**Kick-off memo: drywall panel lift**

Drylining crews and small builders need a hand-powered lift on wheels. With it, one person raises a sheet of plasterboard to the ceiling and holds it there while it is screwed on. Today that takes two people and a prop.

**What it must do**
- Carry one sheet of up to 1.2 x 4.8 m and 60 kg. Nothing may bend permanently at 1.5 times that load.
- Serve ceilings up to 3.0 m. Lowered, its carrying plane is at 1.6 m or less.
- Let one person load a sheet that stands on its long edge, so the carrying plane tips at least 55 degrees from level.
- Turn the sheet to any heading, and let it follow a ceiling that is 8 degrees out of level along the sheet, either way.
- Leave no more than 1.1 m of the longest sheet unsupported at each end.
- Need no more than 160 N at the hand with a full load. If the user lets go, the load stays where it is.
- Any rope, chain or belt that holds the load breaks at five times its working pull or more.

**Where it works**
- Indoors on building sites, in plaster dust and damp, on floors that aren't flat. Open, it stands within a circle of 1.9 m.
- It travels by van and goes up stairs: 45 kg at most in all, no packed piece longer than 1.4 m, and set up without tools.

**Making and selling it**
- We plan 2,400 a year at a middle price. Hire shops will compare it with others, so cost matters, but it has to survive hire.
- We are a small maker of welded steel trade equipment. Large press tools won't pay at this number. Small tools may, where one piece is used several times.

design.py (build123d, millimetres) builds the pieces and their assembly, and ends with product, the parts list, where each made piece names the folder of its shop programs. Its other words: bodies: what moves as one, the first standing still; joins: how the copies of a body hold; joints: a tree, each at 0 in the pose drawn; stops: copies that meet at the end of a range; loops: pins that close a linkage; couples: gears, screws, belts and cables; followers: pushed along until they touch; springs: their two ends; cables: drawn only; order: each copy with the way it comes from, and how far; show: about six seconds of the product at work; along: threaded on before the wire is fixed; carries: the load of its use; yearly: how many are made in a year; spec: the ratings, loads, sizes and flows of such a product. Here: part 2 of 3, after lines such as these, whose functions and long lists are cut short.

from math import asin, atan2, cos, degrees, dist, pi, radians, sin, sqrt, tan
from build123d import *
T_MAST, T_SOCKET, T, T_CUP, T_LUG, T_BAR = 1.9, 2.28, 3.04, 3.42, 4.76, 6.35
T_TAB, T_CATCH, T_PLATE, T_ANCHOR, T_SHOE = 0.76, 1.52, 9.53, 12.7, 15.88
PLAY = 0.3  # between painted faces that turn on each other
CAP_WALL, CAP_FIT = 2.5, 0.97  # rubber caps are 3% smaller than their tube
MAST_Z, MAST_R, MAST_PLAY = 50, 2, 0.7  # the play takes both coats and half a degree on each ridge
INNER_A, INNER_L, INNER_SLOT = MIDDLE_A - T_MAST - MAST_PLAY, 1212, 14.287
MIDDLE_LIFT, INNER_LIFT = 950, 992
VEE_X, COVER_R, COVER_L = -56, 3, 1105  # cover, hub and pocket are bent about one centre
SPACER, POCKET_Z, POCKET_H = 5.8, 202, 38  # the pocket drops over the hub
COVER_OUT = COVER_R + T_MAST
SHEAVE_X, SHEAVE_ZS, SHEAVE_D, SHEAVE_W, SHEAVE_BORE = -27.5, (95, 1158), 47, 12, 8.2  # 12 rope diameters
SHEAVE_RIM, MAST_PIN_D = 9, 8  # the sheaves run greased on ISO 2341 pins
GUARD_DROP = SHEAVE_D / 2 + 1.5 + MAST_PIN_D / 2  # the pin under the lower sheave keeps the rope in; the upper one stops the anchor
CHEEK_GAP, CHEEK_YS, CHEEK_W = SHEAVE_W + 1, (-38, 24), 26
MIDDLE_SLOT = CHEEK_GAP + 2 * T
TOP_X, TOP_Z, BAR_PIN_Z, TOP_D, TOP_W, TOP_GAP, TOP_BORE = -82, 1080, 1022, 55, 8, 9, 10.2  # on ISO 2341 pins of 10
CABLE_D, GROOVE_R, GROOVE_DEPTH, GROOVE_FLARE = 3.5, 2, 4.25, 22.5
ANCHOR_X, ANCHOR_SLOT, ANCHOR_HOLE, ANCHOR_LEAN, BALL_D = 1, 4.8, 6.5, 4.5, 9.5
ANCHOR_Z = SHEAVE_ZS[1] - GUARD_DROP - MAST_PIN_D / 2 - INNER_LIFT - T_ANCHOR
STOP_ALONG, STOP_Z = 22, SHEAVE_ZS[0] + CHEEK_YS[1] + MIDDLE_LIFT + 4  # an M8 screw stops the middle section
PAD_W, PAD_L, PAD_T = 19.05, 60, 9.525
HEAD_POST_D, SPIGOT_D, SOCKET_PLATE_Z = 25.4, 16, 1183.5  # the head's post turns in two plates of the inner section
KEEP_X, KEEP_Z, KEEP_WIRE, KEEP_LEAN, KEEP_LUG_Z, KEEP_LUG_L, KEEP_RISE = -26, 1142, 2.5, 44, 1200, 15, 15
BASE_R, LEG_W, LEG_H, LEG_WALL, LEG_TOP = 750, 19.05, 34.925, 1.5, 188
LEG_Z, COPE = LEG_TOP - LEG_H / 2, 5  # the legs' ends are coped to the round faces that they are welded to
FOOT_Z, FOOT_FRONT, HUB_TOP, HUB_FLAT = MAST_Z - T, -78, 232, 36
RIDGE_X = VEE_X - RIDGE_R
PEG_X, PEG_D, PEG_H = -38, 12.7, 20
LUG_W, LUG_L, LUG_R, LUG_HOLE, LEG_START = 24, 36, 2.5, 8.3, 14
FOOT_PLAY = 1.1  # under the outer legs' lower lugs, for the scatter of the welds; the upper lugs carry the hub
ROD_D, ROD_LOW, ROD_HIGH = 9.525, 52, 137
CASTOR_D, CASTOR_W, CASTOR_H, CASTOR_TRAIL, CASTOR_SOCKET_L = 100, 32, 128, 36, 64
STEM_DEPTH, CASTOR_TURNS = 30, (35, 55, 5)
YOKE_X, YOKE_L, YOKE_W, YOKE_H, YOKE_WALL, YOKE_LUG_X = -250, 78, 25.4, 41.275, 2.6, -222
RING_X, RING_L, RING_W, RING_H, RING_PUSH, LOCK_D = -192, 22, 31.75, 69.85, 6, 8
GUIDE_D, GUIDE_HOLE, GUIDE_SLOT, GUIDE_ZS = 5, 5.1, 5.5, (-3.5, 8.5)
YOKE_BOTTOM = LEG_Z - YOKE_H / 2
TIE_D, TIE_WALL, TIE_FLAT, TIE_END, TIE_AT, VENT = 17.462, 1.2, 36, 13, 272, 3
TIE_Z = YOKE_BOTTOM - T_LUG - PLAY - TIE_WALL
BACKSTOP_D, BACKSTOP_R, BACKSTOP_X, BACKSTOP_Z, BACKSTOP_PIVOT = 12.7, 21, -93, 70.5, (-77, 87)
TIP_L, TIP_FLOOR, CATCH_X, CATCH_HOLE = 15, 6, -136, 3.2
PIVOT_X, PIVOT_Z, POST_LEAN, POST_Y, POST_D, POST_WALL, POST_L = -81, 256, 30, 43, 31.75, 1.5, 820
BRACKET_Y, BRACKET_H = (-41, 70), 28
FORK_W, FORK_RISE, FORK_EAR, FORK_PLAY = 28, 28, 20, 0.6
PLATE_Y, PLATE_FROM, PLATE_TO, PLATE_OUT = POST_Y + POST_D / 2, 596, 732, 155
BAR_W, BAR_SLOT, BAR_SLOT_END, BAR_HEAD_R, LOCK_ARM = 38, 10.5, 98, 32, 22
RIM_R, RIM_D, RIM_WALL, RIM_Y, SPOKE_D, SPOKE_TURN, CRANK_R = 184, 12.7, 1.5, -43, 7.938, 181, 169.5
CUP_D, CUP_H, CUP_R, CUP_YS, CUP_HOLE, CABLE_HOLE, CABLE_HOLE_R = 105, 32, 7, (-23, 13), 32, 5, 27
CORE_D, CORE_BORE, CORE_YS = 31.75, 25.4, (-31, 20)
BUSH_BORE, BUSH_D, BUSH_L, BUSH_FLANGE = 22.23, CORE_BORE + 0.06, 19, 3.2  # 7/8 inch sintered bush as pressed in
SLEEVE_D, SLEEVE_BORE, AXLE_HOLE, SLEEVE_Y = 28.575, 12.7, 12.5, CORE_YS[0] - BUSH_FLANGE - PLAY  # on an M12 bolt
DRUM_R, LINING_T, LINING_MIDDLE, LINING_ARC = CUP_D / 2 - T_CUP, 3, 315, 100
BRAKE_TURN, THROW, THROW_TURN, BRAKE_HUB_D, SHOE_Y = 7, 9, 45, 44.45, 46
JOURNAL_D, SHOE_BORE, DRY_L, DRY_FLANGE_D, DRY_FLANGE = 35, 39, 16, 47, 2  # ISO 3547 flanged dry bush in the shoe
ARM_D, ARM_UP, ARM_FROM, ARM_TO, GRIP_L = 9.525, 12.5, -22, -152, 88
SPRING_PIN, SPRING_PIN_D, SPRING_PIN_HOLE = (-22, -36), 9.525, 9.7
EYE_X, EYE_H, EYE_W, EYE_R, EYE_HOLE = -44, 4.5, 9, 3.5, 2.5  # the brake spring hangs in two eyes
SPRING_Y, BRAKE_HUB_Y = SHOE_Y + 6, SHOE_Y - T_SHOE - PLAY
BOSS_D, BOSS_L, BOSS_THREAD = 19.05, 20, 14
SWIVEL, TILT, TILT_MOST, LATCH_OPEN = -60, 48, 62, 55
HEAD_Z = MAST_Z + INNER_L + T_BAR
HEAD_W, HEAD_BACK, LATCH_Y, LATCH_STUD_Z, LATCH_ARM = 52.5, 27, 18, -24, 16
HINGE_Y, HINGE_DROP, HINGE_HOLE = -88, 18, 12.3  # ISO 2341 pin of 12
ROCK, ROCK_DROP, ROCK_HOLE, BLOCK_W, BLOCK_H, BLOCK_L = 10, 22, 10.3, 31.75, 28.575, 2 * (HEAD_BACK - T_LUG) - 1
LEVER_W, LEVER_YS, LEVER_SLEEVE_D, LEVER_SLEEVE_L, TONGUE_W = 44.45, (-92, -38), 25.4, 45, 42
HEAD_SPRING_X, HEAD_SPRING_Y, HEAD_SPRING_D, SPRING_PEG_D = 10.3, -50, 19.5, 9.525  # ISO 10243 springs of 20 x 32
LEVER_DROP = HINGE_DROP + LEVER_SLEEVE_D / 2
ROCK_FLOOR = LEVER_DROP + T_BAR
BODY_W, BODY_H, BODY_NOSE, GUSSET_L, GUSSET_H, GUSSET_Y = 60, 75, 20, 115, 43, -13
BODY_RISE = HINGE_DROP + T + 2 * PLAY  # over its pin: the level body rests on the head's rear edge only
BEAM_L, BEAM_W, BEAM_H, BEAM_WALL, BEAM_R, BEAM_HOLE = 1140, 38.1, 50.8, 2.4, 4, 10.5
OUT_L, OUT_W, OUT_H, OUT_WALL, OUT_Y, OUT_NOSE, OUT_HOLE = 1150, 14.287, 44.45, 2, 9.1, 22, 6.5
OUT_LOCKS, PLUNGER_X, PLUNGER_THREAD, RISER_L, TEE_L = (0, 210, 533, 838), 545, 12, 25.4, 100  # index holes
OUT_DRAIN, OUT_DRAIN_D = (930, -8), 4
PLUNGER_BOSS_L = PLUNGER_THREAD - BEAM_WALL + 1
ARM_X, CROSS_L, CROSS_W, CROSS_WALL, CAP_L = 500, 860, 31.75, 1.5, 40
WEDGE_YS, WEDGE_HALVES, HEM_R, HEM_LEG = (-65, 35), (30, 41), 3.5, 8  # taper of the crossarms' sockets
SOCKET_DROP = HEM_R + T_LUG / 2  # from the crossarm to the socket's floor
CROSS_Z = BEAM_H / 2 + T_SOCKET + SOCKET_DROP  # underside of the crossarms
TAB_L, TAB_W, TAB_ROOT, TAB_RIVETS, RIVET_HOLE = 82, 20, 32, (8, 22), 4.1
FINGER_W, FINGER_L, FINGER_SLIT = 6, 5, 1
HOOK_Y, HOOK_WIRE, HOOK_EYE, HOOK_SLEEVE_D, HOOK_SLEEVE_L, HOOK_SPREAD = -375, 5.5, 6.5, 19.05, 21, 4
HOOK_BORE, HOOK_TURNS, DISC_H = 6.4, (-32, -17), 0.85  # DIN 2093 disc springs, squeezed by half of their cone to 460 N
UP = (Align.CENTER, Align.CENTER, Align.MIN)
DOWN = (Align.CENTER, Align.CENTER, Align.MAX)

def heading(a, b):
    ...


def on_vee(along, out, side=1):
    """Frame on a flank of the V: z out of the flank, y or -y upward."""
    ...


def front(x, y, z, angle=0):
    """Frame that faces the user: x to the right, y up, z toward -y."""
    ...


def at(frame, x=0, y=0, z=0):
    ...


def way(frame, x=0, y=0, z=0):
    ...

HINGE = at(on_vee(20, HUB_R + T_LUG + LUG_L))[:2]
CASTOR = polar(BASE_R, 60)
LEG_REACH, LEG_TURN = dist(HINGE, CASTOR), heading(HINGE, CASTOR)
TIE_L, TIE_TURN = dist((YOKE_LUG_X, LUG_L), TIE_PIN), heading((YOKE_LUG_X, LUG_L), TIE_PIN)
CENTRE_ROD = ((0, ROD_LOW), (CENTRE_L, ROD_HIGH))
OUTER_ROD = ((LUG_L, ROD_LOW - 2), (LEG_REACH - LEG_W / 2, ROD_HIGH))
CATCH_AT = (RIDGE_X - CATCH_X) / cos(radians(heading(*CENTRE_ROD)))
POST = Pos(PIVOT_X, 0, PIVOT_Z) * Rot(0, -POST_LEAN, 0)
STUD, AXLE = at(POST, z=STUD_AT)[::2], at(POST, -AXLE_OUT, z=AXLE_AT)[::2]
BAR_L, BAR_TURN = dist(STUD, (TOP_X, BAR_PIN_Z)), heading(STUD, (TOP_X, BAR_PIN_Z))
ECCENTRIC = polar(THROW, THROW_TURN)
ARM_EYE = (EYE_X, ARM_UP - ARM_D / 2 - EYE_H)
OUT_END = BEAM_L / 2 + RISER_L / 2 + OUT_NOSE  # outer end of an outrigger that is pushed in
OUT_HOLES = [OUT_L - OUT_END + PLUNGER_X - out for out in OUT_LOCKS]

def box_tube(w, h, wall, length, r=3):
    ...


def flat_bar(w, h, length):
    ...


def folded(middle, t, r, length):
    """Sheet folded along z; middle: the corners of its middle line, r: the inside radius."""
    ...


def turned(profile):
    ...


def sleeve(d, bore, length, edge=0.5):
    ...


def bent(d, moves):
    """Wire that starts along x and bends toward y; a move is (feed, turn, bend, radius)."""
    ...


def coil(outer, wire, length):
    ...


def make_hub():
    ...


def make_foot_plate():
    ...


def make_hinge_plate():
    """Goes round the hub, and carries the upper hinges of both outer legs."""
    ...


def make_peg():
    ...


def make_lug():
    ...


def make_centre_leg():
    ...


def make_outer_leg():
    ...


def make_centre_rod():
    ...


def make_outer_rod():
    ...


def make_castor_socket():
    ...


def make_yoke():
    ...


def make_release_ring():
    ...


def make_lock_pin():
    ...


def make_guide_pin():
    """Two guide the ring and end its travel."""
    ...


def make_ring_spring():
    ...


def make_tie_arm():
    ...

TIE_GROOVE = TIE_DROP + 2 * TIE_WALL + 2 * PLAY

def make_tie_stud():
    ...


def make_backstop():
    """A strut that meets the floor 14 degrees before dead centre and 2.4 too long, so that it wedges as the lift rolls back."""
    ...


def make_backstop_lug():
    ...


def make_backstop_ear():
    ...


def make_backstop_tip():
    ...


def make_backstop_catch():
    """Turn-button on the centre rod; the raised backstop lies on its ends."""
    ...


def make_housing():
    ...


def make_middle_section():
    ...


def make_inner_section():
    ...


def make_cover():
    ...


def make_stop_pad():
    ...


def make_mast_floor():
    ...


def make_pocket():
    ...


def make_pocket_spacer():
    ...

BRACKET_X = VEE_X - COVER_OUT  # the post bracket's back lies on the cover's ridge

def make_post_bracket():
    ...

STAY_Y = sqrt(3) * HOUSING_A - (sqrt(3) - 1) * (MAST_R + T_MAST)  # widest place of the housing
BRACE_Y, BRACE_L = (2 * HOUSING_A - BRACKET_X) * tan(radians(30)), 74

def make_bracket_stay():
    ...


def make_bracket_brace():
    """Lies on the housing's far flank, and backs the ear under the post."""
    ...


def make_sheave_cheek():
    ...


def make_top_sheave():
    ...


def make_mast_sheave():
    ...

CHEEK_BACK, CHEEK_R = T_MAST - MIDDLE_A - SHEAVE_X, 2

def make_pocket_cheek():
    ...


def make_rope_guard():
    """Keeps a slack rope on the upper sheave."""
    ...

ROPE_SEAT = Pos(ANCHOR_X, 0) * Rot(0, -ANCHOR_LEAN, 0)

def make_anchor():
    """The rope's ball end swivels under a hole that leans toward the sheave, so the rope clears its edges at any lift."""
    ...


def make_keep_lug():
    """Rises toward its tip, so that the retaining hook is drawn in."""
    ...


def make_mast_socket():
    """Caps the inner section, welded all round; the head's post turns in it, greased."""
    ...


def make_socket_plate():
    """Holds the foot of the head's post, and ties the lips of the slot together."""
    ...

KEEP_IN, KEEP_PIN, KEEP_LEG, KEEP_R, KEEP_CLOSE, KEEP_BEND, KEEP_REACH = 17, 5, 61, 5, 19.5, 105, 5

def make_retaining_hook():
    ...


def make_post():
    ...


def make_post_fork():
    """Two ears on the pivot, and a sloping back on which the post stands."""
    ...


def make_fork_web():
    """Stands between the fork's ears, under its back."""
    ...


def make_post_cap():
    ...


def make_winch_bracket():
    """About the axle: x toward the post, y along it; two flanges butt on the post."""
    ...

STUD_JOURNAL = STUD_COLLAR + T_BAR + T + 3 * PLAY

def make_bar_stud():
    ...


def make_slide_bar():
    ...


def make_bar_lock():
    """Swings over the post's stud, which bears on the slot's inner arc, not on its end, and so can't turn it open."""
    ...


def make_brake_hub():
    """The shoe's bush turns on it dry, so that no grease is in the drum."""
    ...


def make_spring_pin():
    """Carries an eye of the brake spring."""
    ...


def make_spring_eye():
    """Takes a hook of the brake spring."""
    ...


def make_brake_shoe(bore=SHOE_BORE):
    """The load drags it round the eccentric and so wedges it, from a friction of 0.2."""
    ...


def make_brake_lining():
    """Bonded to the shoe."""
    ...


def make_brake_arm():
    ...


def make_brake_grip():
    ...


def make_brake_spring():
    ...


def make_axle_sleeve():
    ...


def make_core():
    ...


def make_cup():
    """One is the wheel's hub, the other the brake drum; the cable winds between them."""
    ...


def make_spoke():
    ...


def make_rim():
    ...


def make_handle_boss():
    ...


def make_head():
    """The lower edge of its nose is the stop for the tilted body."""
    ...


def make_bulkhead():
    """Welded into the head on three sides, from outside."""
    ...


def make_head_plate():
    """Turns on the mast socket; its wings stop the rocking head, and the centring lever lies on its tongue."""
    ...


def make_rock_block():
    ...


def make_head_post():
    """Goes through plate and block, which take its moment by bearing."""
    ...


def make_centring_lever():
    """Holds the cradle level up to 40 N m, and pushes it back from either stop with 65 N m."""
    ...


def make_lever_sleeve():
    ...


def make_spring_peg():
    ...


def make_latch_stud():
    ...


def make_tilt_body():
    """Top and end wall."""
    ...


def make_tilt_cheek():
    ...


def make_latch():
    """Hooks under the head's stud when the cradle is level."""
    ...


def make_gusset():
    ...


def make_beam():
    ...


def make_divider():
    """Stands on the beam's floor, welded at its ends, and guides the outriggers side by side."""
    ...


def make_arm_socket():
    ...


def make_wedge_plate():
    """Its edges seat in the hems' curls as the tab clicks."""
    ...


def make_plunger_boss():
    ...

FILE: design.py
def make_outrigger():
    with BuildPart() as tube:
        add(box_tube(OUT_W, OUT_H, OUT_WALL, OUT_L))
        with Locations([(x, 0, 0) for x in OUT_HOLES]):
            Cylinder(OUT_HOLE / 2, OUT_H, align=DOWN, mode=Mode.SUBTRACT)
        with Locations(front(OUT_DRAIN[0], 0, OUT_DRAIN[1])):
            Cylinder(OUT_DRAIN_D / 2, OUT_W, align=UP, mode=Mode.SUBTRACT)
    return tube.part


def make_riser():
    return flat_bar(RISER_L, OUT_W, CROSS_Z - OUT_H / 2)

def make_tee():
    return box_tube(CROSS_W, CROSS_W, CROSS_WALL, TEE_L)


TAB_Y = WEDGE_YS[0] - TAB_L - 0.5
TAB_HOLES = [CROSS_L / 2 + TAB_Y + x for x in TAB_RIVETS]


def make_crossarm():
    with BuildPart() as arm:
        add(box_tube(CROSS_W, CROSS_W, CROSS_WALL, CROSS_L))
        with Locations([(x, 0, 0) for x in TAB_HOLES]):
            Cylinder(RIVET_HOLE / 2, CROSS_W, align=DOWN, mode=Mode.SUBTRACT)
    return arm.part


def make_spring_tab():
    """Its finger presses on the socket's floor, and so holds the two prongs square to the floor's edge."""
    root, tip, level = (TAB_ROOT, -T_TAB / 2), (TAB_L, -SOCKET_DROP - T_SOCKET / 2), T_TAB / 2 - SOCKET_DROP
    knee = (TAB_ROOT + (level - root[1]) / tan(radians(heading(root, tip))), level)
    lance = Pos(*knee) * Rot(0, 0, heading(root, tip)) * Pos(-4, 0)
    with BuildPart() as tab:
        add(folded([(0, root[1]), root, tip], T_TAB, 4, TAB_W))
        with Locations(lance * Pos(0, 0, TAB_W / 2)):
            Box(TAB_L, 2 * T_TAB, FINGER_W + 2 * FINGER_SLIT, align=(Align.MIN, Align.CENTER, Align.CENTER), mode=Mode.SUBTRACT)
        with Locations((0, 0, (TAB_W - FINGER_W) / 2)):
            add(folded([at(lance)[:2], knee, (TAB_L + FINGER_L, level)], T_TAB, 4, FINGER_W))
        with Locations([front(x, 0, TAB_W / 2) for x in TAB_RIVETS]):
            Hole(RIVET_HOLE / 2)
    return tab.part


def make_hook_sleeve():
    return sleeve(HOOK_SLEEVE_D, HOOK_BORE, HOOK_SLEEVE_L)


# Panel hook: two eyes, two legs that spread, and a bow that leans back, so that the sheet draws the hook against its stop
HOOK_HALF, HOOK_NECK, HOOK_LEG, HOOK_R, HOOK_BOW, HOOK_BEND = (HOOK_SLEEVE_L + HOOK_WIRE) / 2, 62, 172, 8, 20, 98
HOOK_TOE = degrees(asin(cos(radians(HOOK_BEND)) * sin(radians(HOOK_SPREAD))))
HOOK_TWIST = degrees(atan2(1, sin(radians(HOOK_BEND)) * tan(radians(HOOK_SPREAD))))
HOOK_BOW_R = (HOOK_HALF + HOOK_R * (1 - cos(radians(HOOK_SPREAD))) + HOOK_BOW * sin(radians(HOOK_TOE))
              + (HOOK_LEG + HOOK_R * sin(radians(HOOK_BEND))) * sin(radians(HOOK_SPREAD))) / cos(radians(HOOK_TOE))
HOOK_MOVES = [(0, 0, 90, HOOK_EYE), (0, 0, 180, HOOK_EYE), (HOOK_NECK, -90, HOOK_SPREAD, HOOK_R), (HOOK_LEG, 90, HOOK_BEND, HOOK_R),
              (HOOK_BOW, HOOK_TWIST, 180 + 2 * HOOK_TOE, HOOK_BOW_R), (HOOK_BOW, -HOOK_TWIST, HOOK_BEND, HOOK_R),
              (HOOK_LEG, -90, HOOK_SPREAD, HOOK_R), (HOOK_NECK, 90, 180, HOOK_EYE), (0, 0, 90, HOOK_EYE)]


def make_panel_hook():
    return bent(HOOK_WIRE, HOOK_MOVES)


def make_end_cap():
    with BuildPart() as cap:
        with BuildSketch():
            RectangleRounded(CROSS_W + 2 * CAP_WALL, CROSS_W + 2 * CAP_WALL, 3)
        extrude(amount=CAP_L)
        fillet(cap.edges().group_by(Axis.Z)[-1], 2)
        with BuildSketch():
            RectangleRounded(CAP_FIT * CROSS_W, CAP_FIT * CROSS_W, 3)
        extrude(amount=CAP_L - CAP_WALL, mode=Mode.SUBTRACT)
    return cap.part


# Bought parts
def screw(d, length, head, height, socket):
    with BuildPart() as part:
        Cylinder(head / 2, height, align=UP)
        fillet(part.edges().sort_by(Axis.Z)[-1], 0.8 * height)
        Cylinder(d / 2, length, align=DOWN)
        with BuildSketch(Plane.XY.offset(height)):
            RegularPolygon(socket / 2, 6, major_radius=False)
        extrude(amount=-0.6 * height, mode=Mode.SUBTRACT)
    return part.part


def hexagon(flats, height, bore=0, collar=0, shank=(0, 0)):
    with BuildPart() as part:
        with BuildSketch():
            RegularPolygon(flats / 2, 6, major_radius=False)
        extrude(amount=height)
        if collar:
            Cylinder(0.45 * flats, collar, align=UP)
        if shank[0]:
            Cylinder(shank[0] / 2, shank[1], align=DOWN)
        if bore:
            Hole(bore / 2)
    return part.part


def washer(bore, d, t):
    return coil(d, (d - bore) / 2, t)


def flanged_bush(bore, d, length, flange_d, flange):
    return turned([(bore / 2, flange), (flange_d / 2, flange), (flange_d / 2, 0), (d / 2, 0), (d / 2, flange - length), (bore / 2, flange - length)])


def make_hook_spring():
    return turned([(6.25, 0), (6.25, 0.7), (3.1, DISC_H), (3.1, DISC_H - 0.7)])


def make_cable_stop():
    with BuildPart() as ball:
        Sphere(BALL_D / 2)
        Hole(CABLE_D / 2)
    return ball.part


def clevis_pin(d, length, head, height, hole, end):
    with BuildPart() as pin:
        Cylinder(d / 2, length, align=DOWN)
        Cylinder(head / 2, height, align=UP)
        chamfer(pin.edges().group_by(Axis.Z)[0] + pin.edges().group_by(Axis.Z)[-1], 0.8)
        with Locations(front(0, 0, end - length)):
            Hole(hole / 2)
    return pin.part


def split_pin(d, through):
    """Lies along y through a pin of diameter through, its legs bent apart."""
    with BuildPart() as pin:
        with Locations((0, -through / 2 - d)):
            Torus(0.7 * d, 0.3 * d)
        Cylinder(d / 2, through + d, rotation=(90, 0, 0))
        for side in (-1, 1):
            with Locations(Pos(0, through / 2 + 0.2 * d) * Rot(0, 0, side * 70) * Rot(-90, 0, 0)):
                Cylinder(0.28 * d, 2.2 * d, align=UP)
    return pin.part


def make_tab_rivet():
    grip = T_TAB + CROSS_WALL
    return turned([(0, 1.7), (2.2, 1.6), (4.2, 0.6), (4.2, 0), (2, 0), (2, -grip), (2.9, -grip - 0.4), (2.9, -grip - 2),
                   (1.8, -grip - 5.6), (0, -grip - 5.6)])


def make_castor_head():
    return turned([(0, 25), (6, 25), (6, 0), (22, 0), (25, -3), (25, -6), (6, -6), (6, -9), (9, -9), (9, -11), (0, -11)])


CASTOR_AXLE = front(CASTOR_TRAIL, 0, CASTOR_D / 2 - CASTOR_H)


def make_castor_fork():
    axle, half = (CASTOR_TRAIL, CASTOR_D / 2 - CASTOR_H), CASTOR_W / 2 + 2
    with BuildPart() as fork:
        add(turned([(6.1, -6.2), (27, -6.2), (27, -20), (24.5, -20), (24.5, -8.8), (6.1, -8.8)]))
        for y in (half, -half - 2.5):
            with BuildSketch(Plane.XZ.offset(y)):
                with BuildLine():
                    toe = CenterArc(axle, 10, 225, 150)
                    Polyline(toe @ 1, (33, -9), (-19, -9), (-19, -24), toe @ 0)
                make_face()
            extrude(amount=2.5)
        with Locations(CASTOR_AXLE):
            Cylinder(4, 2 * half)
            with Locations((0, 0, half + 3), (0, 0, -half - 3)):
                Cylinder(6.5, 6)
        with BuildSketch(Plane.XZ.offset(-half - 4)):  # rocker pedal of the side brake
            with Locations(axle):
                SlotOverall(76, 16, rotation=-50)
        extrude(amount=-2.5)
        with Locations([CASTOR_AXLE * Rot(0, 0, -50) * Pos(x, 0, -half - 14) for x in (-26, 26)]):
            Box(22, 2.5, 18)
    return fork.part


def make_castor_wheel():
    r, w = CASTOR_D / 2 - 10, CASTOR_W / 2
    half = [(4.1, w + 1.8), (11, w + 1.8), (13, 4), (r - 7, 4), (r - 4, w - 1), (r, w - 1)]
    with BuildPart() as wheel:
        add(turned(half + [(x, -z) for x, z in half[::-1]]))
        with PolarLocations(r / 2 + 4, 6):
            Box(r - 12, 2.5, 2 * w - 6)  # ribs
    return wheel.part


def make_castor_tyre():
    with BuildPart() as tyre:
        Cylinder(CASTOR_D / 2, CASTOR_W)
        fillet(tyre.edges().filter_by(GeomType.CIRCLE), 9)
        Hole(CASTOR_D / 2 - 10)
    return tyre.part


def make_plunger_pin():
    with BuildPart() as pin:
        add(turned([(0, -PLUNGER_THREAD - 5), (2.5, -PLUNGER_THREAD - 5), (2.5, 4), (3.5, 4), (3.5, 9), (0, 9)]))
        with Locations(front(0, 0, 15)):
            Torus(8, 1.2)
    return pin.part


def make_handle_spindle():
    return turned([(0, -12), (4, -12), (4, 0), (7, 0), (7, 3), (5, 3), (5, 78), (8, 78), (8, 83), (6, 85), (0, 85)])


def make_handle_grip():
    return turned([(5.1, 3.2), (10, 3.2), (13, 45), (13, 81), (11, 85), (8.5, 85), (8.5, 77.8), (5.1, 77.8)])


def make_rope_clip():
    with BuildPart() as clip:
        Box(20, 9, 9, align=UP)
        with Locations((-5.5, 0), (5.5, 0)):
            Cylinder(2, 18, align=UP)
            add(hexagon(7, 12.5))
    return clip.part


SIDES = (-1, 1)
LEGS = [Pos(HINGE[0], s * HINGE[1]) * Rot(0, 0, s * LEG_TURN) for s in SIDES]
CENTRE = Pos(RIDGE_X, 0) * Rot(0, 0, 180)
ROD = CENTRE * Pos(0, 0, ROD_LOW) * Rot(0, -heading(*CENTRE_ROD), 0)
CATCH = ROD * Pos(CATCH_AT, 0, ROD_D / 2)
BACKSTOP = front(BACKSTOP_PIVOT[0], T_LUG / 2, BACKSTOP_PIVOT[1])

FEET = [Pos(x, y, CASTOR_H) for x, y in ((-BASE_R, 0), (CASTOR[0], -CASTOR[1]), CASTOR)]
FORKS = [foot * Rot(0, 0, turn) for foot, turn in zip(FEET, CASTOR_TURNS)]
TIES = [Pos(YOKE_LUG_X, s * LUG_L, TIE_Z) * Rot(0, 0, s * TIE_TURN) for s in SIDES]
FLIP = Rot(180, 0, 0)
BOLTS = [  # the seat of each tripod bolt's head, and what it grips: four at the legs, two at the yoke; the lock nuts leave them play
    *[(leg * Pos(0, 0, LEG_TOP + 2 * T_LUG + PLAY), 2 * T_LUG + 2 * PLAY) for leg in LEGS],
    *[(leg * Pos(0, 0, FOOT_Z + FOOT_PLAY + T_LUG + PLAY), 2 * T_LUG + FOOT_PLAY + PLAY) for leg in LEGS],
    *[(tie * Pos(0, 0, YOKE_BOTTOM - TIE_Z), T_LUG + 2 * TIE_WALL + 2 * PLAY) for tie in TIES]]
STOP = Pos(0, 0, STOP_Z) * on_vee(STOP_ALONG, COVER_OUT)
KEEP = Pos(KEEP_X, 0, KEEP_Z) * Rot(0, -KEEP_LEAN, 0) * Rot(0, 0, 90) * Rot(90, 0, 0)
TOP_PINS = [front(TOP_X, TOP_GAP / 2 + T, z) * FLIP for z in (TOP_Z, BAR_PIN_Z)]
MAST_PINS = [front(SHEAVE_X, MIDDLE_SLOT / 2, z - drop) * FLIP * Rot(0, 0, -90) for drop in (0, GUARD_DROP) for z in SHEAVE_ZS]
BALL = Pos(0, 0, ANCHOR_Z) * ROPE_SEAT * Pos(0, 0, -sqrt(BALL_D**2 - ANCHOR_HOLE**2) / 2 - ANCHOR_HOLE / 2 * tan(radians(ANCHOR_LEAN)))
EARS = [front(PIVOT_X, BRACKET_Y[0], PIVOT_Z), front(PIVOT_X, BRACKET_Y[1], PIVOT_Z) * FLIP]
LOCK = front(STUD[0], -T_BAR / 2, STUD[1] + LOCK_ARM)
BAR_STUD = front(STUD[0], POST_Y + POST_D / 2 - 2, STUD[1])
WHEEL = front(AXLE[0], 0, AXLE[1], SPOKE_TURN)
BRAKE = front(AXLE[0], 0, AXLE[1], BRAKE_TURN)
BRAKE_HUB = BRAKE * Pos(*ECCENTRIC, -PLATE_Y) * Rot(0, 0, THROW_TURN)
HANDLE = WHEEL * Pos(CRANK_R, 0, -RIM_Y + SPOKE_D / 2 + BOSS_L)
ARM = BRAKE * Pos(ARM_FROM, ARM_UP, -SHOE_Y - ARM_D / 2) * Rot(0, -90, 0)
PIN_EYE = BRAKE * Pos(*SPRING_PIN, -SPRING_Y) * Rot(0, 0, heading(SPRING_PIN, ARM_EYE)) * Pos(SPRING_PIN_D / 2 + EYE_H, 0)
EYES = [PIN_EYE * Rot(90, 0, 0), BRAKE * Pos(*ARM_EYE, -SPRING_Y) * Rot(0, 0, -90)]
SPRING = PIN_EYE * Pos(EYE_HOLE / 2, 0) * Rot(0, 90, 0)
HEAD = Pos(0, 0, HEAD_Z + T_PLATE + ROCK_FLOOR) * Rot(0, 0, SWIVEL)
ROCK_PIN = HEAD * front(0, -HEAD_BACK, -ROCK_DROP)
HEAD_SPRINGS = [HEAD * Pos(s * HEAD_SPRING_X, HEAD_SPRING_Y, -LEVER_DROP) for s in SIDES]
TILT_PIN = HEAD * Pos(0, HINGE_Y, -HINGE_DROP) * Rot(TILT, 0, 0)
BODY = TILT_PIN * Pos(0, -HINGE_Y, BODY_RISE)
CRADLE = BODY * Pos(0, 0, BEAM_H / 2)
ACROSS = Rot(0, 90, 0)  # z along the beam
LATCH = BODY * Pos(-BODY_W / 2, LATCH_Y, LATCH_STUD_Z + LATCH_ARM - T) * Rot(0, -90, 0)
ENDS = [CRADLE, CRADLE * Rot(0, 0, 180)]
PLUNGERS = [end * Pos(PLUNGER_X, -OUT_Y, -BEAM_H / 2 - PLUNGER_BOSS_L) * FLIP for end in ENDS]
OUTS = [end * Pos(OUT_END + OUT_LOCKS[1] - OUT_NOSE, -OUT_Y) for end in ENDS]
ARMS = [CRADLE * Pos(x, 0, CROSS_Z) for x in (ARM_X, -ARM_X)]
HOOKS = [arm * Pos(0, HOOK_Y, -HOOK_SLEEVE_D / 2) for arm in ARMS]
HOOK_SEAT = HOOK_HALF + HOOK_WIRE / 2 + 1.6 + DISC_H
CAPS = [tube * Pos(0, 0, CROSS_W / 2) * Rot(90 * s, 0, 0) * Pos(0, 0, length / 2 + CAP_WALL - CAP_L)
        for tubes, length in ((ARMS, CROSS_L), ([out * Pos(0, 0, CROSS_Z) for out in OUTS], TEE_L)) for tube in tubes for s in SIDES]
ALONG_Y = Rot(0, 0, 90)

if __name__ == "__main__":
    lug, cup, cheek, pocket_cheek = make_lug(), make_cup(), make_sheave_cheek(), make_pocket_cheek()
    nut_8, nut_6 = hexagon(13, 6.8, 8, 9.2), hexagon(10, 5.2, 6, 7)
    screw_8, screw_6 = screw(8, 20, 14, 4.4, 5), screw(6, 20, 10.5, 3.3, 4)
    bush = flanged_bush(BUSH_BORE, BUSH_D, BUSH_L, CORE_D, BUSH_FLANGE)
    cap, spoke = make_end_cap(), make_spoke()
    assembly = Compound(children=[
        Pos(VEE_X, 0, FOOT_Z) * make_hub(),  # Hub-1
        Pos(0, 0, FOOT_Z - T_LUG) * make_foot_plate(),  # Foot plate-1
        Pos(PEG_X, 0, FOOT_Z - T_LUG) * make_peg(),  # Peg-1
        Pos(0, 0, LEG_TOP + T_LUG + PLAY) * make_hinge_plate(),  # Hinge plate-1
        *[leg * Pos(0, 0, z) * lug for z in (LEG_TOP, FOOT_Z + FOOT_PLAY) for leg in LEGS],  # Lug
        *[Pos(YOKE_LUG_X, s * LUG_L, YOKE_BOTTOM - T_LUG) * Rot(0, 0, -90 * s) * lug for s in SIDES],  # Lug
        CENTRE * Pos(0, 0, LEG_Z) * make_centre_leg(),  # Centre leg-1
        ROD * make_centre_rod(),  # Centre rod-1
        *[leg * Pos(LEG_START, 0, LEG_Z) * make_outer_leg() for leg in LEGS],  # Outer leg
        *[leg * Pos(LUG_L, 0, OUTER_ROD[0][1]) * Rot(0, -heading(*OUTER_ROD), 0) * make_outer_rod() for leg in LEGS],  # Outer rod
        *[foot * make_castor_socket() for foot in FEET],  # Castor socket
        *[foot * make_castor_head() for foot in FEET],  # Castor head
        *[fork * make_castor_fork() for fork in FORKS],  # Castor fork
        *[fork * CASTOR_AXLE * make_castor_wheel() for fork in FORKS],  # Castor wheel
        *[fork * CASTOR_AXLE * make_castor_tyre() for fork in FORKS],  # Castor tyre
        Pos(YOKE_X, 0, LEG_Z) * make_yoke(),  # Yoke-1
        Pos(RING_X - RING_L / 2, 0, YOKE_BOTTOM - YOKE_WALL + RING_H / 2) * make_release_ring(),  # Release ring-1
        Pos(RING_X, 0, YOKE_BOTTOM - YOKE_WALL - 2) * make_lock_pin(),  # Lock pin-1
        Pos(RING_X, 0, YOKE_BOTTOM + YOKE_H) * make_ring_spring(),  # Ring spring-1
        *[front(RING_X, -RING_W / 2 - 2, LEG_Z + z) * FLIP * make_guide_pin() for z in GUIDE_ZS],  # Guide pin
        Pos(RING_X, 0, YOKE_BOTTOM - YOKE_WALL + RING_H + 2) * FLIP * make_guide_pin(),  # Guide pin-3
        *[tie * Pos(-TIE_END, 0) * make_tie_arm() for tie in TIES],  # Tie arm
        *[leg * Pos(TIE_AT, 0, LEG_TOP - LEG_H) * FLIP * make_tie_stud() for leg in LEGS],  # Tie stud
        *[leg * Pos(TIE_AT, 0, LEG_TOP - LEG_H - TIE_GROOVE) * FLIP * washer(6, 12, 0.7) for leg in LEGS],  # Tie clip
        *[seat * screw(8, 22, 14, 4.4, 5) for seat, grip in BOLTS[:4]],  # Leg screw
        *[seat * screw_8 for seat, grip in BOLTS[4:]],  # Hinge screw
        *[seat * Pos(0, 0, -grip) * FLIP * nut_8 for seat, grip in BOLTS],  # Hinge nut
        Pos(BACKSTOP_X, -BACKSTOP_R, TIP_FLOOR) * Rot(0, -90, 0) * make_backstop(),  # Backstop-1
        BACKSTOP * make_backstop_ear(),  # Backstop ear-1
        BACKSTOP * Pos(0, 0, -1.6 - T_LUG) * make_backstop_lug(),  # Backstop lug-1
        BACKSTOP * Pos(0, 0, -1.6) * washer(6.4, 12, 1.6),  # Friction washer-1
        BACKSTOP * Pos(0, 0, T_LUG) * screw_6,  # Backstop screw-1
        BACKSTOP * Pos(0, 0, -1.6 - T_LUG) * FLIP * nut_6,  # Backstop nut-1
        *[Pos(BACKSTOP_X, s * BACKSTOP_R, TIP_L) * FLIP * make_backstop_tip() for s in SIDES],  # Backstop tip
        CATCH * make_backstop_catch(),  # Backstop catch-1
        CATCH * Pos(0, 0, T_CATCH) * screw(3, 16, 5.7, 1.65, 2),  # Catch screw-1
        CATCH * Pos(0, 0, -ROD_D) * FLIP * hexagon(5.5, 2.4, 3, 4),  # Catch nut-1
        Pos(0, 0, MAST_Z) * make_housing(),  # Housing-1
        Pos(VEE_X, 0, MAST_Z) * make_cover(),  # Cover-1
        Pos(0, 0, FOOT_Z) * make_mast_floor(),  # Mast floor-1
        Pos(VEE_X, 0, POCKET_Z) * make_pocket(),  # Pocket-1
        *[Pos(VEE_X, 0, POCKET_Z) * Rot(0, 0, 30 * s) * Pos(HUB_FLAT + 1 + SPACER / 2, s * (COVER_OUT + SPACER / 2))
          * make_pocket_spacer() for s in SIDES],  # Pocket spacer
        Pos(BRACKET_X, 0, PIVOT_Z - BRACKET_H / 2) * make_post_bracket(),  # Post bracket-1
        front(BRACKET_X, -STAY_Y, PIVOT_Z - BRACKET_H / 2) * make_bracket_stay(),  # Bracket stay-1
        Pos(BRACKET_X, BRACE_Y) * Rot(0, 0, -30) * front(0, T, PIVOT_Z - BRACKET_H / 2) * make_bracket_brace(),  # Bracket brace-1
        *[front(TOP_X, y, TOP_Z) * cheek for y in (-TOP_GAP / 2, TOP_GAP / 2 + T)],  # Sheave cheek
        STOP * Pos(0, 0, PAD_T / 2) * make_stop_pad(),  # Stop pad-1
        STOP * Pos(0, 0, PAD_T) * screw_8,  # Stop screw-1
        front(TOP_X, TOP_W / 2, TOP_Z) * make_top_sheave(),  # Top sheave-1
        *[pin * clevis_pin(10, 24, 18, 4, 3.2, 4.5) for pin in TOP_PINS],  # Top pin
        *[pin * Pos(0, 0, -TOP_GAP - 2 * T - 2) * washer(10.5, 20, 2) for pin in TOP_PINS],  # Top washer
        *[pin * Pos(0, 0, -19.5) * split_pin(2.8, 10) for pin in TOP_PINS],  # Top split pin
        KEEP * Pos(KEEP_IN, 0) * make_retaining_hook(),  # Retaining hook-1
        Pos(0, 0, MAST_Z) * make_middle_section(),  # Middle section-1
        *[front(SHEAVE_X, y, z) * pocket_cheek for z in SHEAVE_ZS for y in (-CHEEK_GAP / 2, CHEEK_GAP / 2 + T)],  # Pocket cheek
        Pos(SHEAVE_X + CHEEK_BACK - CHEEK_W, 0, SHEAVE_ZS[1] + CHEEK_YS[1]) * make_rope_guard(),  # Rope guard-1
        *[front(SHEAVE_X, SHEAVE_W / 2, z) * make_mast_sheave() for z in SHEAVE_ZS],  # Mast sheave
        *[pin * clevis_pin(MAST_PIN_D, 24, 14, 3, 2, 3.5) for pin in MAST_PINS],  # Mast pin
        *[pin * Pos(0, 0, -20.5) * split_pin(1.7, MAST_PIN_D) for pin in MAST_PINS],  # Mast split pin
        Pos(0, 0, MAST_Z) * make_inner_section(),  # Inner section-1
        Pos(0, 0, ANCHOR_Z) * make_anchor(),  # Anchor-1
        BALL * make_cable_stop(),  # Cable stop-1
        Pos(T_MAST - INNER_A, 0, KEEP_LUG_Z) * Rot(0, KEEP_RISE - 90, 0) * make_keep_lug(),  # Keep lug-1
        Pos(0, 0, HEAD_Z - T_BAR) * make_mast_socket(),  # Mast socket-1
        Pos(0, 0, SOCKET_PLATE_Z) * make_socket_plate(),  # Socket plate-1
        POST * Pos(0, POST_Y) * make_post(),  # Post-1
        POST * Plane.YZ.offset(-FORK_W / 2).location * make_post_fork(),  # Post fork-1
        POST * Plane.YZ.offset(-T / 2).location * make_fork_web(),  # Fork web-1
        POST * Pos(0, POST_Y, POST_L - 41) * make_post_cap(),  # Post cap-1
        *[ear * screw_8 for ear in EARS],  # Hinge screw
        *[ear * Pos(0, 0, -2 * T - FORK_PLAY - PLAY) * FLIP * nut_8 for ear in EARS],  # Hinge nut
        front(AXLE[0], PLATE_Y + T_BAR, AXLE[1], POST_LEAN) * make_winch_bracket(),  # Winch bracket-1
        BAR_STUD * make_bar_stud(),  # Bar stud-1
        BAR_STUD * Pos(0, 0, STUD_JOURNAL) * washer(8.4, 16, 1.6),  # Stud washer-1
        BAR_STUD * Pos(0, 0, STUD_JOURNAL + 1.6) * nut_8,  # Stud nut-1
        front(STUD[0], T_BAR / 2, STUD[1], BAR_TURN) * make_slide_bar(),  # Slide bar-1
        LOCK * make_bar_lock(),  # Bar lock-1
        LOCK * Pos(0, 0, T) * screw_6,  # Lock screw-1
        LOCK * Pos(0, 0, -T_BAR) * FLIP * nut_6,  # Lock nut-1
        BRAKE_HUB * make_brake_hub(),  # Brake hub-1
        BRAKE * Pos(*SPRING_PIN, -PLATE_Y - T_BAR) * make_spring_pin(),  # Spring pin-1

        BRAKE * Pos(0, 0, -SHOE_Y) * make_brake_shoe(),  # Brake shoe-1
        BRAKE * Pos(*ECCENTRIC, -SHOE_Y) * FLIP * flanged_bush(JOURNAL_D, SHOE_BORE + 0.04, DRY_L, DRY_FLANGE_D, DRY_FLANGE),  # Shoe bush-1
        BRAKE * Pos(0, 0, T_SHOE / 2 - SHOE_Y) * Rot(0, 0, LINING_MIDDLE + 90) * Rot(90, 0, 0) * make_brake_lining(),  # Brake lining-1
        ARM * make_brake_arm(),  # Brake arm-1
        ARM * Pos(0, 0, ARM_FROM - ARM_TO + 3 - GRIP_L) * make_brake_grip(),  # Brake grip-1
        *[eye * Pos(0, 0, -T_MAST / 2) * make_spring_eye() for eye in EYES],  # Spring eye
        SPRING * make_brake_spring(),  # Brake spring-1
        WHEEL * Pos(0, 0, -BRAKE_HUB_Y) * make_axle_sleeve(),  # Axle sleeve-1
        WHEEL * Pos(0, 0, -PLATE_Y - T_BAR) * FLIP * hexagon(18, 7.5, shank=(12, 120)),  # Axle bolt-1
        WHEEL * Pos(0, 0, -SLEEVE_Y) * washer(13, 30, 2.5),  # Axle washer-1
        WHEEL * Pos(0, 0, 2.5 - SLEEVE_Y) * hexagon(18, 10.8, 12, 14.4),  # Axle nut-1
        WHEEL * Pos(0, 0, -CORE_YS[1]) * make_core(),  # Core-1
        WHEEL * Pos(0, 0, -CORE_YS[0]) * bush,  # Bush-1
        WHEEL * Pos(0, 0, -CORE_YS[1]) * FLIP * bush,  # Bush-2
        WHEEL * Pos(0, 0, -CUP_YS[0]) * Rot(0, 0, 60) * cup,  # Cup-1
        WHEEL * Pos(0, 0, -CUP_YS[1]) * FLIP * cup,  # Cup-2
        *[WHEEL * Rot(0, 0, 120 * i) * Pos(CUP_D / 2, 0, -RIM_Y) * ACROSS * spoke for i in range(3)],  # Spoke
        WHEEL * Pos(0, 0, -RIM_Y) * make_rim(),  # Rim-1
        HANDLE * FLIP * make_handle_boss(),  # Handle boss-1
        HANDLE * make_handle_spindle(),  # Handle spindle-1
        HANDLE * make_handle_grip(),  # Handle grip-1
        WHEEL * Rot(0, 0, 60) * Pos(CABLE_HOLE_R, 0, T_CUP - CUP_YS[0]) * ALONG_Y * make_rope_clip(),  # Rope clip-1
        HEAD * make_head(),  # Head-1
        *[HEAD * front(0, y, 0) * make_bulkhead() for y in (HEAD_BACK, T_LUG - HEAD_BACK)],  # Bulkhead
        HEAD * Pos(0, 0, -ROCK_FLOOR - T_PLATE) * make_head_plate(),  # Head plate-1
        HEAD * Pos(0, 0, BLOCK_H - ROCK_FLOOR) * FLIP * make_head_post(),  # Head post-1
        HEAD * front(0, BLOCK_L / 2, BLOCK_H / 2 - ROCK_FLOOR) * make_rock_block(),  # Rock block-1
        ROCK_PIN * clevis_pin(10, 65, 18, 4, 3.2, 4.5),  # Rock pin-1
        ROCK_PIN * Pos(0, 0, -2 * HEAD_BACK) * FLIP * washer(10.5, 20, 2),  # Rock washer-1
        ROCK_PIN * Pos(0, 0, -60.5) * split_pin(2.8, 10),  # Rock split pin-1
        HEAD * Pos(0, 0, -ROCK_FLOOR) * make_centring_lever(),  # Centring lever-1
        TILT_PIN * Pos(-LEVER_SLEEVE_L / 2, 0) * ACROSS * make_lever_sleeve(),  # Lever sleeve-1
        *[seat * Pos(0, 0, -T_BAR / 2) * make_spring_peg() for seat in HEAD_SPRINGS],  # Spring peg
        *[seat * coil(HEAD_SPRING_D, 4.7, LEVER_DROP - T) for seat in HEAD_SPRINGS],  # Head spring
        HEAD * Pos(T - HEAD_W / 2, LATCH_Y, LATCH_STUD_Z) * Rot(0, -90, 0) * make_latch_stud(),  # Latch stud-1
        TILT_PIN * Pos(-BODY_W / 2, 0) * Rot(0, -90, 0) * clevis_pin(12, 70, 20, 4, 3.2, 5.5),  # Tilt pin-1
        TILT_PIN * Pos(BODY_W / 2, 0) * ACROSS * washer(13, 24, 2.5),  # Tilt washer-1
        TILT_PIN * Pos(64.5 - BODY_W / 2, 0) * ACROSS * split_pin(2.8, 12),  # Tilt split pin-1
        BODY * make_tilt_body(),  # Tilt body-1
        *[BODY * Plane.YZ.offset(x).location * make_tilt_cheek() for x in (-BODY_W / 2, BODY_W / 2 - T)],  # Tilt cheek
        LATCH * turned([(0, 0), (3.75, 0), (3.75, 1), (3, 1), (3, 12), (0, 12)]),  # Latch screw-1
        LATCH * Pos(0, 0, 1 + T) * Rot(0, 0, 90) * FLIP * Rot(0, 0, LATCH_OPEN) * make_latch(),  # Latch-1
        LATCH * Pos(0, 0, 1 + T) * nut_6,  # Lock nut-2
        BODY * front(BODY_W / 2, GUSSET_Y + T / 2, 0) * make_gusset(),  # Gusset-1
        BODY * Pos(-BODY_W / 2, GUSSET_Y - T / 2) * Rot(0, 0, 180) * front(0, 0, 0) * make_gusset(),  # Gusset-2
        CRADLE * Pos(-BEAM_L / 2, 0) * make_beam(),  # Beam-1
        CRADLE * front(-BEAM_L / 2, T / 2, 0) * make_divider(),  # Divider-1
        *[arm * Pos(0, 0, -SOCKET_DROP - T_SOCKET) * make_arm_socket() for arm in ARMS],  # Arm socket
        *[seat * FLIP * make_plunger_boss() for seat in PLUNGERS],  # Plunger boss
        *[seat * hexagon(12, 4, 5.1, shank=(10, PLUNGER_THREAD)) for seat in PLUNGERS],  # Plunger body
        *[seat * make_plunger_pin() for seat in PLUNGERS],  # Plunger pin
        *[out * Pos(OUT_NOSE - OUT_L, 0) * make_outrigger() for out in OUTS],  # Outrigger
        *[out * Pos(0, 0, OUT_H / 2) * make_riser() for out in OUTS],  # Riser
        *[out * Pos(0, -TEE_L / 2, CROSS_Z + CROSS_W / 2) * ALONG_Y * make_tee() for out in OUTS],  # Tee
        *[arm * Pos(0, -CROSS_L / 2, CROSS_W / 2) * ALONG_Y * make_crossarm() for arm in ARMS],  # Crossarm
        *[arm * Pos(0, 0, -T_LUG) * make_wedge_plate() for arm in ARMS],  # Wedge plate
        *[arm * Pos(-TAB_W / 2, TAB_Y) * Plane.YZ.location * make_spring_tab() for arm in ARMS],  # Spring tab
        *[arm * Pos(0, TAB_Y + y, -T_TAB) * FLIP * make_tab_rivet() for arm in ARMS for y in TAB_RIVETS],  # Tab rivet
        *[hook * Pos(-HOOK_SLEEVE_L / 2, 0) * ACROSS * make_hook_sleeve() for hook in HOOKS],  # Hook sleeve
        *[hook * Rot(turn, 0, 0) * Pos(HOOK_HALF, HOOK_EYE) * Plane((0, 0, 0), (0, 0, -1), (-1, 0, 0)).location * make_panel_hook()
          for hook, turn in zip(HOOKS, HOOK_TURNS)],  # Panel hook
        *[hook * Rot(0, 90 * s, 0) * Pos(0, 0, HOOK_HALF + HOOK_WIRE / 2) * washer(6.4, 18, 1.6) for hook in HOOKS for s in SIDES],  # Hook washer
        *[hook * Rot(0, 90 * s, 0) * Pos(0, 0, HOOK_SEAT - DISC_H) * make_hook_spring() for hook in HOOKS for s in SIDES],  # Hook spring
        *[hook * ACROSS * Pos(0, 0, HOOK_SEAT) * screw(6, 45, 10.5, 3.3, 4) for hook in HOOKS],  # Hook screw
        *[hook * Rot(0, -90, 0) * Pos(0, 0, HOOK_SEAT) * nut_6 for hook in HOOKS],  # Hook nut
        *[place * cap for place in CAPS],  # End cap
    ])


def copies(piece, *numbers):
    return [f"{piece}-{i}" for i in numbers]


def each(pieces, i=1):
    return [f"{piece}-{i}" for piece in pieces.split(", ")]


def made(pieces, finish, material="mild steel S235", **more):
    return {piece: {"folder": piece.lower().replace(" ", "_"), "material": material, "finish": finish, **more}
            for piece in pieces.split(", ")}


def bought(name, finish="zinc steel", material="steel", **more):
    return {"bought": name, "finish": finish, "material": material, **more}


def thread(d, pitch, start, end):
    return [{"male": True, "d": d, "pitch": pitch, "from": [0, 0, start], "to": [0, 0, end]}]


def joint(name, kind, on, frame, span=None, **more):
    """A joint along the z of frame; it moves the body of its own name."""
    return {"name": name, "type": kind, "on": on, "moves": name, "at": at(frame), "axis": way(frame, z=1),
            **({"range": span} if span else {}), **more}


def put(names, direction=None, travel=60, **more):
    return {"put": names.split(", "), **({"from": direction, "travel": travel} if direction else {}), **more}


def group(name, *steps):
    return {"group": name, "steps": list(steps)}


def over(body, x, z, r, angles, sense):
    """The cable's way round a sheave; sense 1 is anticlockwise, seen from the front."""
    return [[body, at(front(x, 0, z, a), r), way(front(x, 0, z, a), y=sense)] for a in angles]


LOAD = 670  # newtons: one sheet of 68 kg
RED, BLACK, S355 = "#c81e18 paint", "black paint", "structural steel S355"
CASTOR_NAME = "swivel castor 100 x 32, stem M12 x 25, side brake, 80 kg"
PLUNGER_NAME = "ring-pull index plunger M10x1 x 12, pin 5, travel 5"
HANDLE_NAME = "revolving handle 26 x 85, stud M8 x 12"
X, Y, Z, BACK_X, BACK_Y, BACK_Z = (1, 0, 0), (0, 1, 0), (0, 0, 1), (-1, 0, 0), (0, -1, 0), (0, 0, -1)
U, V, W = way(CRADLE, 1), way(CRADLE, y=1), way(CRADLE, z=1)
BACK_U, BACK_V, BACK_W = way(CRADLE, -1), way(CRADLE, y=-1), way(CRADLE, z=-1)
WIND_R = (CORE_D + CABLE_D) / 2
TOP_R, SHEAVE_R = (d / 2 - GROOVE_DEPTH + CABLE_D / 2 for d in (TOP_D, SHEAVE_D))
CABLE_RISE = heading(AXLE, (TOP_X, TOP_Z)) + degrees((WIND_R + TOP_R) / dist(AXLE, (TOP_X, TOP_Z)))
CRANK = degrees((MIDDLE_LIFT + INNER_LIFT) / (WIND_R + CABLE_D / 2))  # the cable winds in two layers
# Angles at which the pieces meet their stops, or one another
FOLD, BRAKE_LIFT, LOCK_ROUND, BACKSTOP_SWING, KEEP_SHUT, KEEP_FALL = 29, 12.7, 300, 114.4, 40.1, 60.4
HOOK_SHUT, HOOK_OPEN, LEVER_LIFT = 0, -191, 5.7
TAIL = WHEEL * Pos(0, 0, -CUP_YS[0]) * Rot(0, 0, 60)
CABLE = [
    ["wheel", at(TAIL, CABLE_HOLE_R + 8, 12, 8), way(TAIL, 1, 1)], ["wheel", at(TAIL, CABLE_HOLE_R, -14, 22), way(TAIL, y=-1)],
    ["wheel", at(TAIL, CABLE_HOLE_R, 0, 12), Y], ["wheel", at(TAIL, CABLE_HOLE_R), Y],
    *[["wheel", at(front(AXLE[0], CUP_YS[0] + y, AXLE[1], CABLE_RISE + 90 * y), WIND_R), way(front(0, 0, 0, CABLE_RISE + 90 * y), y=1)]
      for y in range(3, 15)],
    *over("post", *AXLE, WIND_R, [CABLE_RISE - 90], 1),
    *over("frame", TOP_X, TOP_Z, TOP_R, [CABLE_RISE + 90, 60, 0], -1),
    *over("middle", SHEAVE_X, SHEAVE_ZS[0], SHEAVE_R, [180, 270, 360], 1),
    *over("middle", SHEAVE_X, SHEAVE_ZS[1], SHEAVE_R, [180, 90, 0], -1),
    ["inner", at(Pos(0, 0, ANCHOR_Z) * ROPE_SEAT, z=T_ANCHOR / 2), BACK_Z], ["inner", at(BALL), way(BALL, z=-1)]]

# MIG welds, in jigs (the latch screw is stud-welded): each copy with those that are welded to it
WELDS = {
    "Hub-1": "Foot plate-1, Hinge plate-1, Centre leg-1, Centre rod-1, Backstop lug-1", "Foot plate-1": "Peg-1",
    "Castor socket-1": "Centre leg-1, Centre rod-1", "Backstop-1": "Backstop ear-1",
    "Outer leg-1": "Lug-1, Castor socket-2, Tie stud-1", "Outer rod-1": "Lug-3, Castor socket-2",
    "Outer leg-2": "Lug-2, Castor socket-3, Tie stud-2", "Outer rod-2": "Lug-4, Castor socket-3",
    "Yoke-1": "Lug-5, Lug-6", "Release ring-1": "Lock pin-1, Guide pin-1, Guide pin-2, Guide pin-3",
    "Housing-1": "Cover-1, Mast floor-1, Bracket stay-1, Bracket brace-1",
    "Cover-1": "Mast floor-1, Pocket spacer-1, Pocket spacer-2, Sheave cheek-1, Sheave cheek-2, Stop pad-1",
    "Pocket-1": "Pocket spacer-1, Pocket spacer-2", "Post bracket-1": "Bracket stay-1, Bracket brace-1, Cover-1",
    "Middle section-1": "Pocket cheek-1, Pocket cheek-2, Pocket cheek-3, Pocket cheek-4", "Pocket cheek-3": "Rope guard-1",
    "Inner section-1": "Anchor-1, Keep lug-1, Mast socket-1, Socket plate-1",
    "Post-1": "Post fork-1, Bar stud-1, Winch bracket-1", "Post fork-1": "Fork web-1",
    "Winch bracket-1": "Brake hub-1, Spring pin-1", "Brake shoe-1": "Brake arm-1", "Core-1": "Cup-1, Cup-2",
    "Spring pin-1": "Spring eye-1", "Brake arm-1": "Spring eye-2",
    "Cup-1": "Spoke-1, Spoke-2, Spoke-3", "Rim-1": "Spoke-1, Spoke-2, Spoke-3", "Spoke-1": "Handle boss-1",
    "Rock block-1": "Head post-1, Head plate-1", "Head-1": "Bulkhead-1, Bulkhead-2, Latch stud-1",
    "Centring lever-1": "Lever sleeve-1, Spring peg-1, Spring peg-2",
    "Tilt body-1": "Tilt cheek-1, Tilt cheek-2, Beam-1", "Tilt cheek-1": "Latch screw-1, Gusset-2", "Tilt cheek-2": "Gusset-1",
    "Beam-1": "Gusset-1, Gusset-2, Divider-1, Arm socket-1, Arm socket-2, Plunger boss-1, Plunger boss-2",
    **{f"Riser-{i}": f"Outrigger-{i}, Tee-{i}" for i in (1, 2)},
    **{f"Crossarm-{i}": f"Wedge plate-{i}, Hook sleeve-{i}" for i in (1, 2)}}

product = {
    "name": "Drywall panel lift",
    "yearly": 2400,
    "pieces": {
        **made("Hub, Foot plate, Hinge plate, Peg, Centre leg, Centre rod, Outer leg, Outer rod, Castor socket, Yoke, "
               "Release ring, Lock pin, Guide pin, Tie arm, Tie stud, Backstop, Cover, Stop pad, Mast floor, Pocket, "
               "Pocket spacer, Post bracket, Bracket stay, Bracket brace, Sheave cheek, Pocket cheek, Keep lug, "
               "Mast socket, Post, Post fork, Fork web, Bar stud, Slide bar, Brake hub, Brake shoe, Core, Rim, Handle boss, "
               "Latch stud, Tilt cheek, Latch, Gusset, Beam, Divider, Plunger boss, Crossarm, "
               "Wedge plate, Hook sleeve, Socket plate, Spring eye, Lever sleeve, Spring peg", RED),
        **made("Lug, Backstop ear, Backstop lug, Housing, Middle section, Inner section, Winch bracket, Spring pin, "
               "Brake arm, Cup, Spoke, Head, Head plate, Tilt body, Arm socket, Anchor, Head post, Bulkhead, Rock block, "
               "Centring lever", RED, S355),
        **made("Retaining hook", RED, "spring steel", flexible=True),
        **made("Outrigger, Riser, Tee", BLACK),
        **made("Bar lock", "zinc steel"),
        **made("Panel hook", "zinc steel", S355),
        **made("Backstop catch", "brass"),
        **made("Axle sleeve", "steel", "steel C45"),
        **made("Top sheave, Mast sheave", "brass", "brass C360"),
        **made("Ring spring, Brake spring", "steel", "spring steel"),
        **made("Spring tab", "steel", "stainless spring steel 301", flexible=True),
        **made("Brake lining", "dark brown plastic", "bakelite"),  # phenolic friction compound, dry friction 0.4
        **made("End cap, Post cap, Brake grip", "black rubber", "rubber EPDM"),
        **made("Backstop tip", "light grey rubber", "rubber EPDM"),
        **made("Rope guard", RED),
        "Castor head": bought(CASTOR_NAME, grams=90, threads=thread(12, 1.75, 0, 25)),
        "Castor fork": bought(CASTOR_NAME, grams=260),
        "Castor wheel": bought(CASTOR_NAME, "black plastic", "PP", grams=110),
        "Castor tyre": bought(CASTOR_NAME, "#55525f rubber", "rubber", grams=130),
        "Plunger body": bought(PLUNGER_NAME, grams=8, threads=thread(10, 1, 0, -PLUNGER_THREAD)),
        "Plunger pin": bought(PLUNGER_NAME, grams=6),
        "Handle spindle": bought(HANDLE_NAME, grams=65, threads=thread(8, 1.25, 0, -12)),
        "Handle grip": bought(HANDLE_NAME, "black plastic", "PA6", grams=35),
        "Bush": bought("flanged sintered bush 22.2 x 25.4 x 19, flange 31.8 x 3.2", "bronze", "sintered bronze", grams=22),
        "Shoe bush": bought("flanged composite bush 35 x 39 x 16, flange 47", "tin-plated steel",
                            "mild steel strip with sintered bronze and PTFE lining", grams=36),
        "Head spring": bought("die spring ISO 10243 extra heavy 20 x 32, 224 N/mm, 970 N as fitted", "yellow paint", "spring steel", grams=36),
        "Hook spring": bought("disc spring DIN 2093 A, 12.5 x 6.2 x 0.7, 660 N", "phosphated, dark grey", "spring steel 51CrV4", grams=0.5),
        "Latch screw": bought("weld stud M6 x 12, ISO 13918 PT", material="mild steel", grams=2.3, threads=thread(6, 1, 2, 12)),
        "Top pin": bought("clevis pin ISO2341 B 10 x 24, zinc-plated", grams=22),
        "Mast pin": bought("clevis pin ISO2341 B 8 x 24, zinc-plated", grams=13),
        "Rock pin": bought("clevis pin ISO2341 B 10 x 65, zinc-plated", grams=47),
        "Tilt pin": bought("clevis pin ISO2341 B 12 x 70, zinc-plated", grams=71),
        "Top split pin": bought("opened split pin ISO1234 3.2 x 20, in 10 mm pin", set=True),
        "Mast split pin": bought("opened split pin ISO1234 2 x 16, in 8 mm pin", set=True),
        "Rock split pin": bought("opened split pin ISO1234 3.2 x 20, in 10 mm pin", set=True),
        "Tilt split pin": bought("opened split pin ISO1234 3.2 x 20, in 12 mm pin", set=True),
        "Tab rivet": bought("steel blind rivet 4 x 6, dome, zinc steel, grip 1 to 2.5", material="mild steel", grams=1.1, set=True),
        "Hook washer": bought("large or penny washer ISO7093 M6, 18 x 1.6, zinc steel", grams=3),
        "Axle washer": bought("wide washer 13 x 30 x 2.5, zinc-plated", grams=11),
        "Cable stop": bought("swaged 9.5 mm ball end of the 3.5 mm 7x19 wire rope, breaking load 8 kN", grams=3),
        "Rope clip": bought("wire rope clip DIN 741 for 3.5 mm rope", grams=16),

        **{piece: {"bought": size, "finish": "white plastic" if "NYLON" in size else "zinc steel"} for piece, size in {
            "Leg screw": "ISO7380 M8x22", "Hinge screw": "ISO7380 M8x20", "Hinge nut": "ISO7040 M8", "Tie clip": "DIN6799 6",
            "Catch screw": "ISO7380 M3x16", "Catch nut": "ISO10511 M3", "Stop screw": "ISO7380 M8x20",
            "Top washer": "ISO7089 M10", "Stud washer": "ISO7089 M8", "Stud nut": "ISO7040 M8", "Lock screw": "ISO7380 M6x20",
            "Lock nut": "ISO7040 M6", "Axle bolt": "ISO4017 M12x120", "Axle nut": "ISO7040 M12", "Tilt washer": "ISO7089 M12",
            "Friction washer": "NYLON M6", "Backstop screw": "ISO7380 M6x20", "Backstop nut": "ISO7040 M6",
            "Rock washer": "ISO7089 M10", "Hook screw": "ISO7380 M6x45", "Hook nut": "ISO7040 M6"}.items()}},
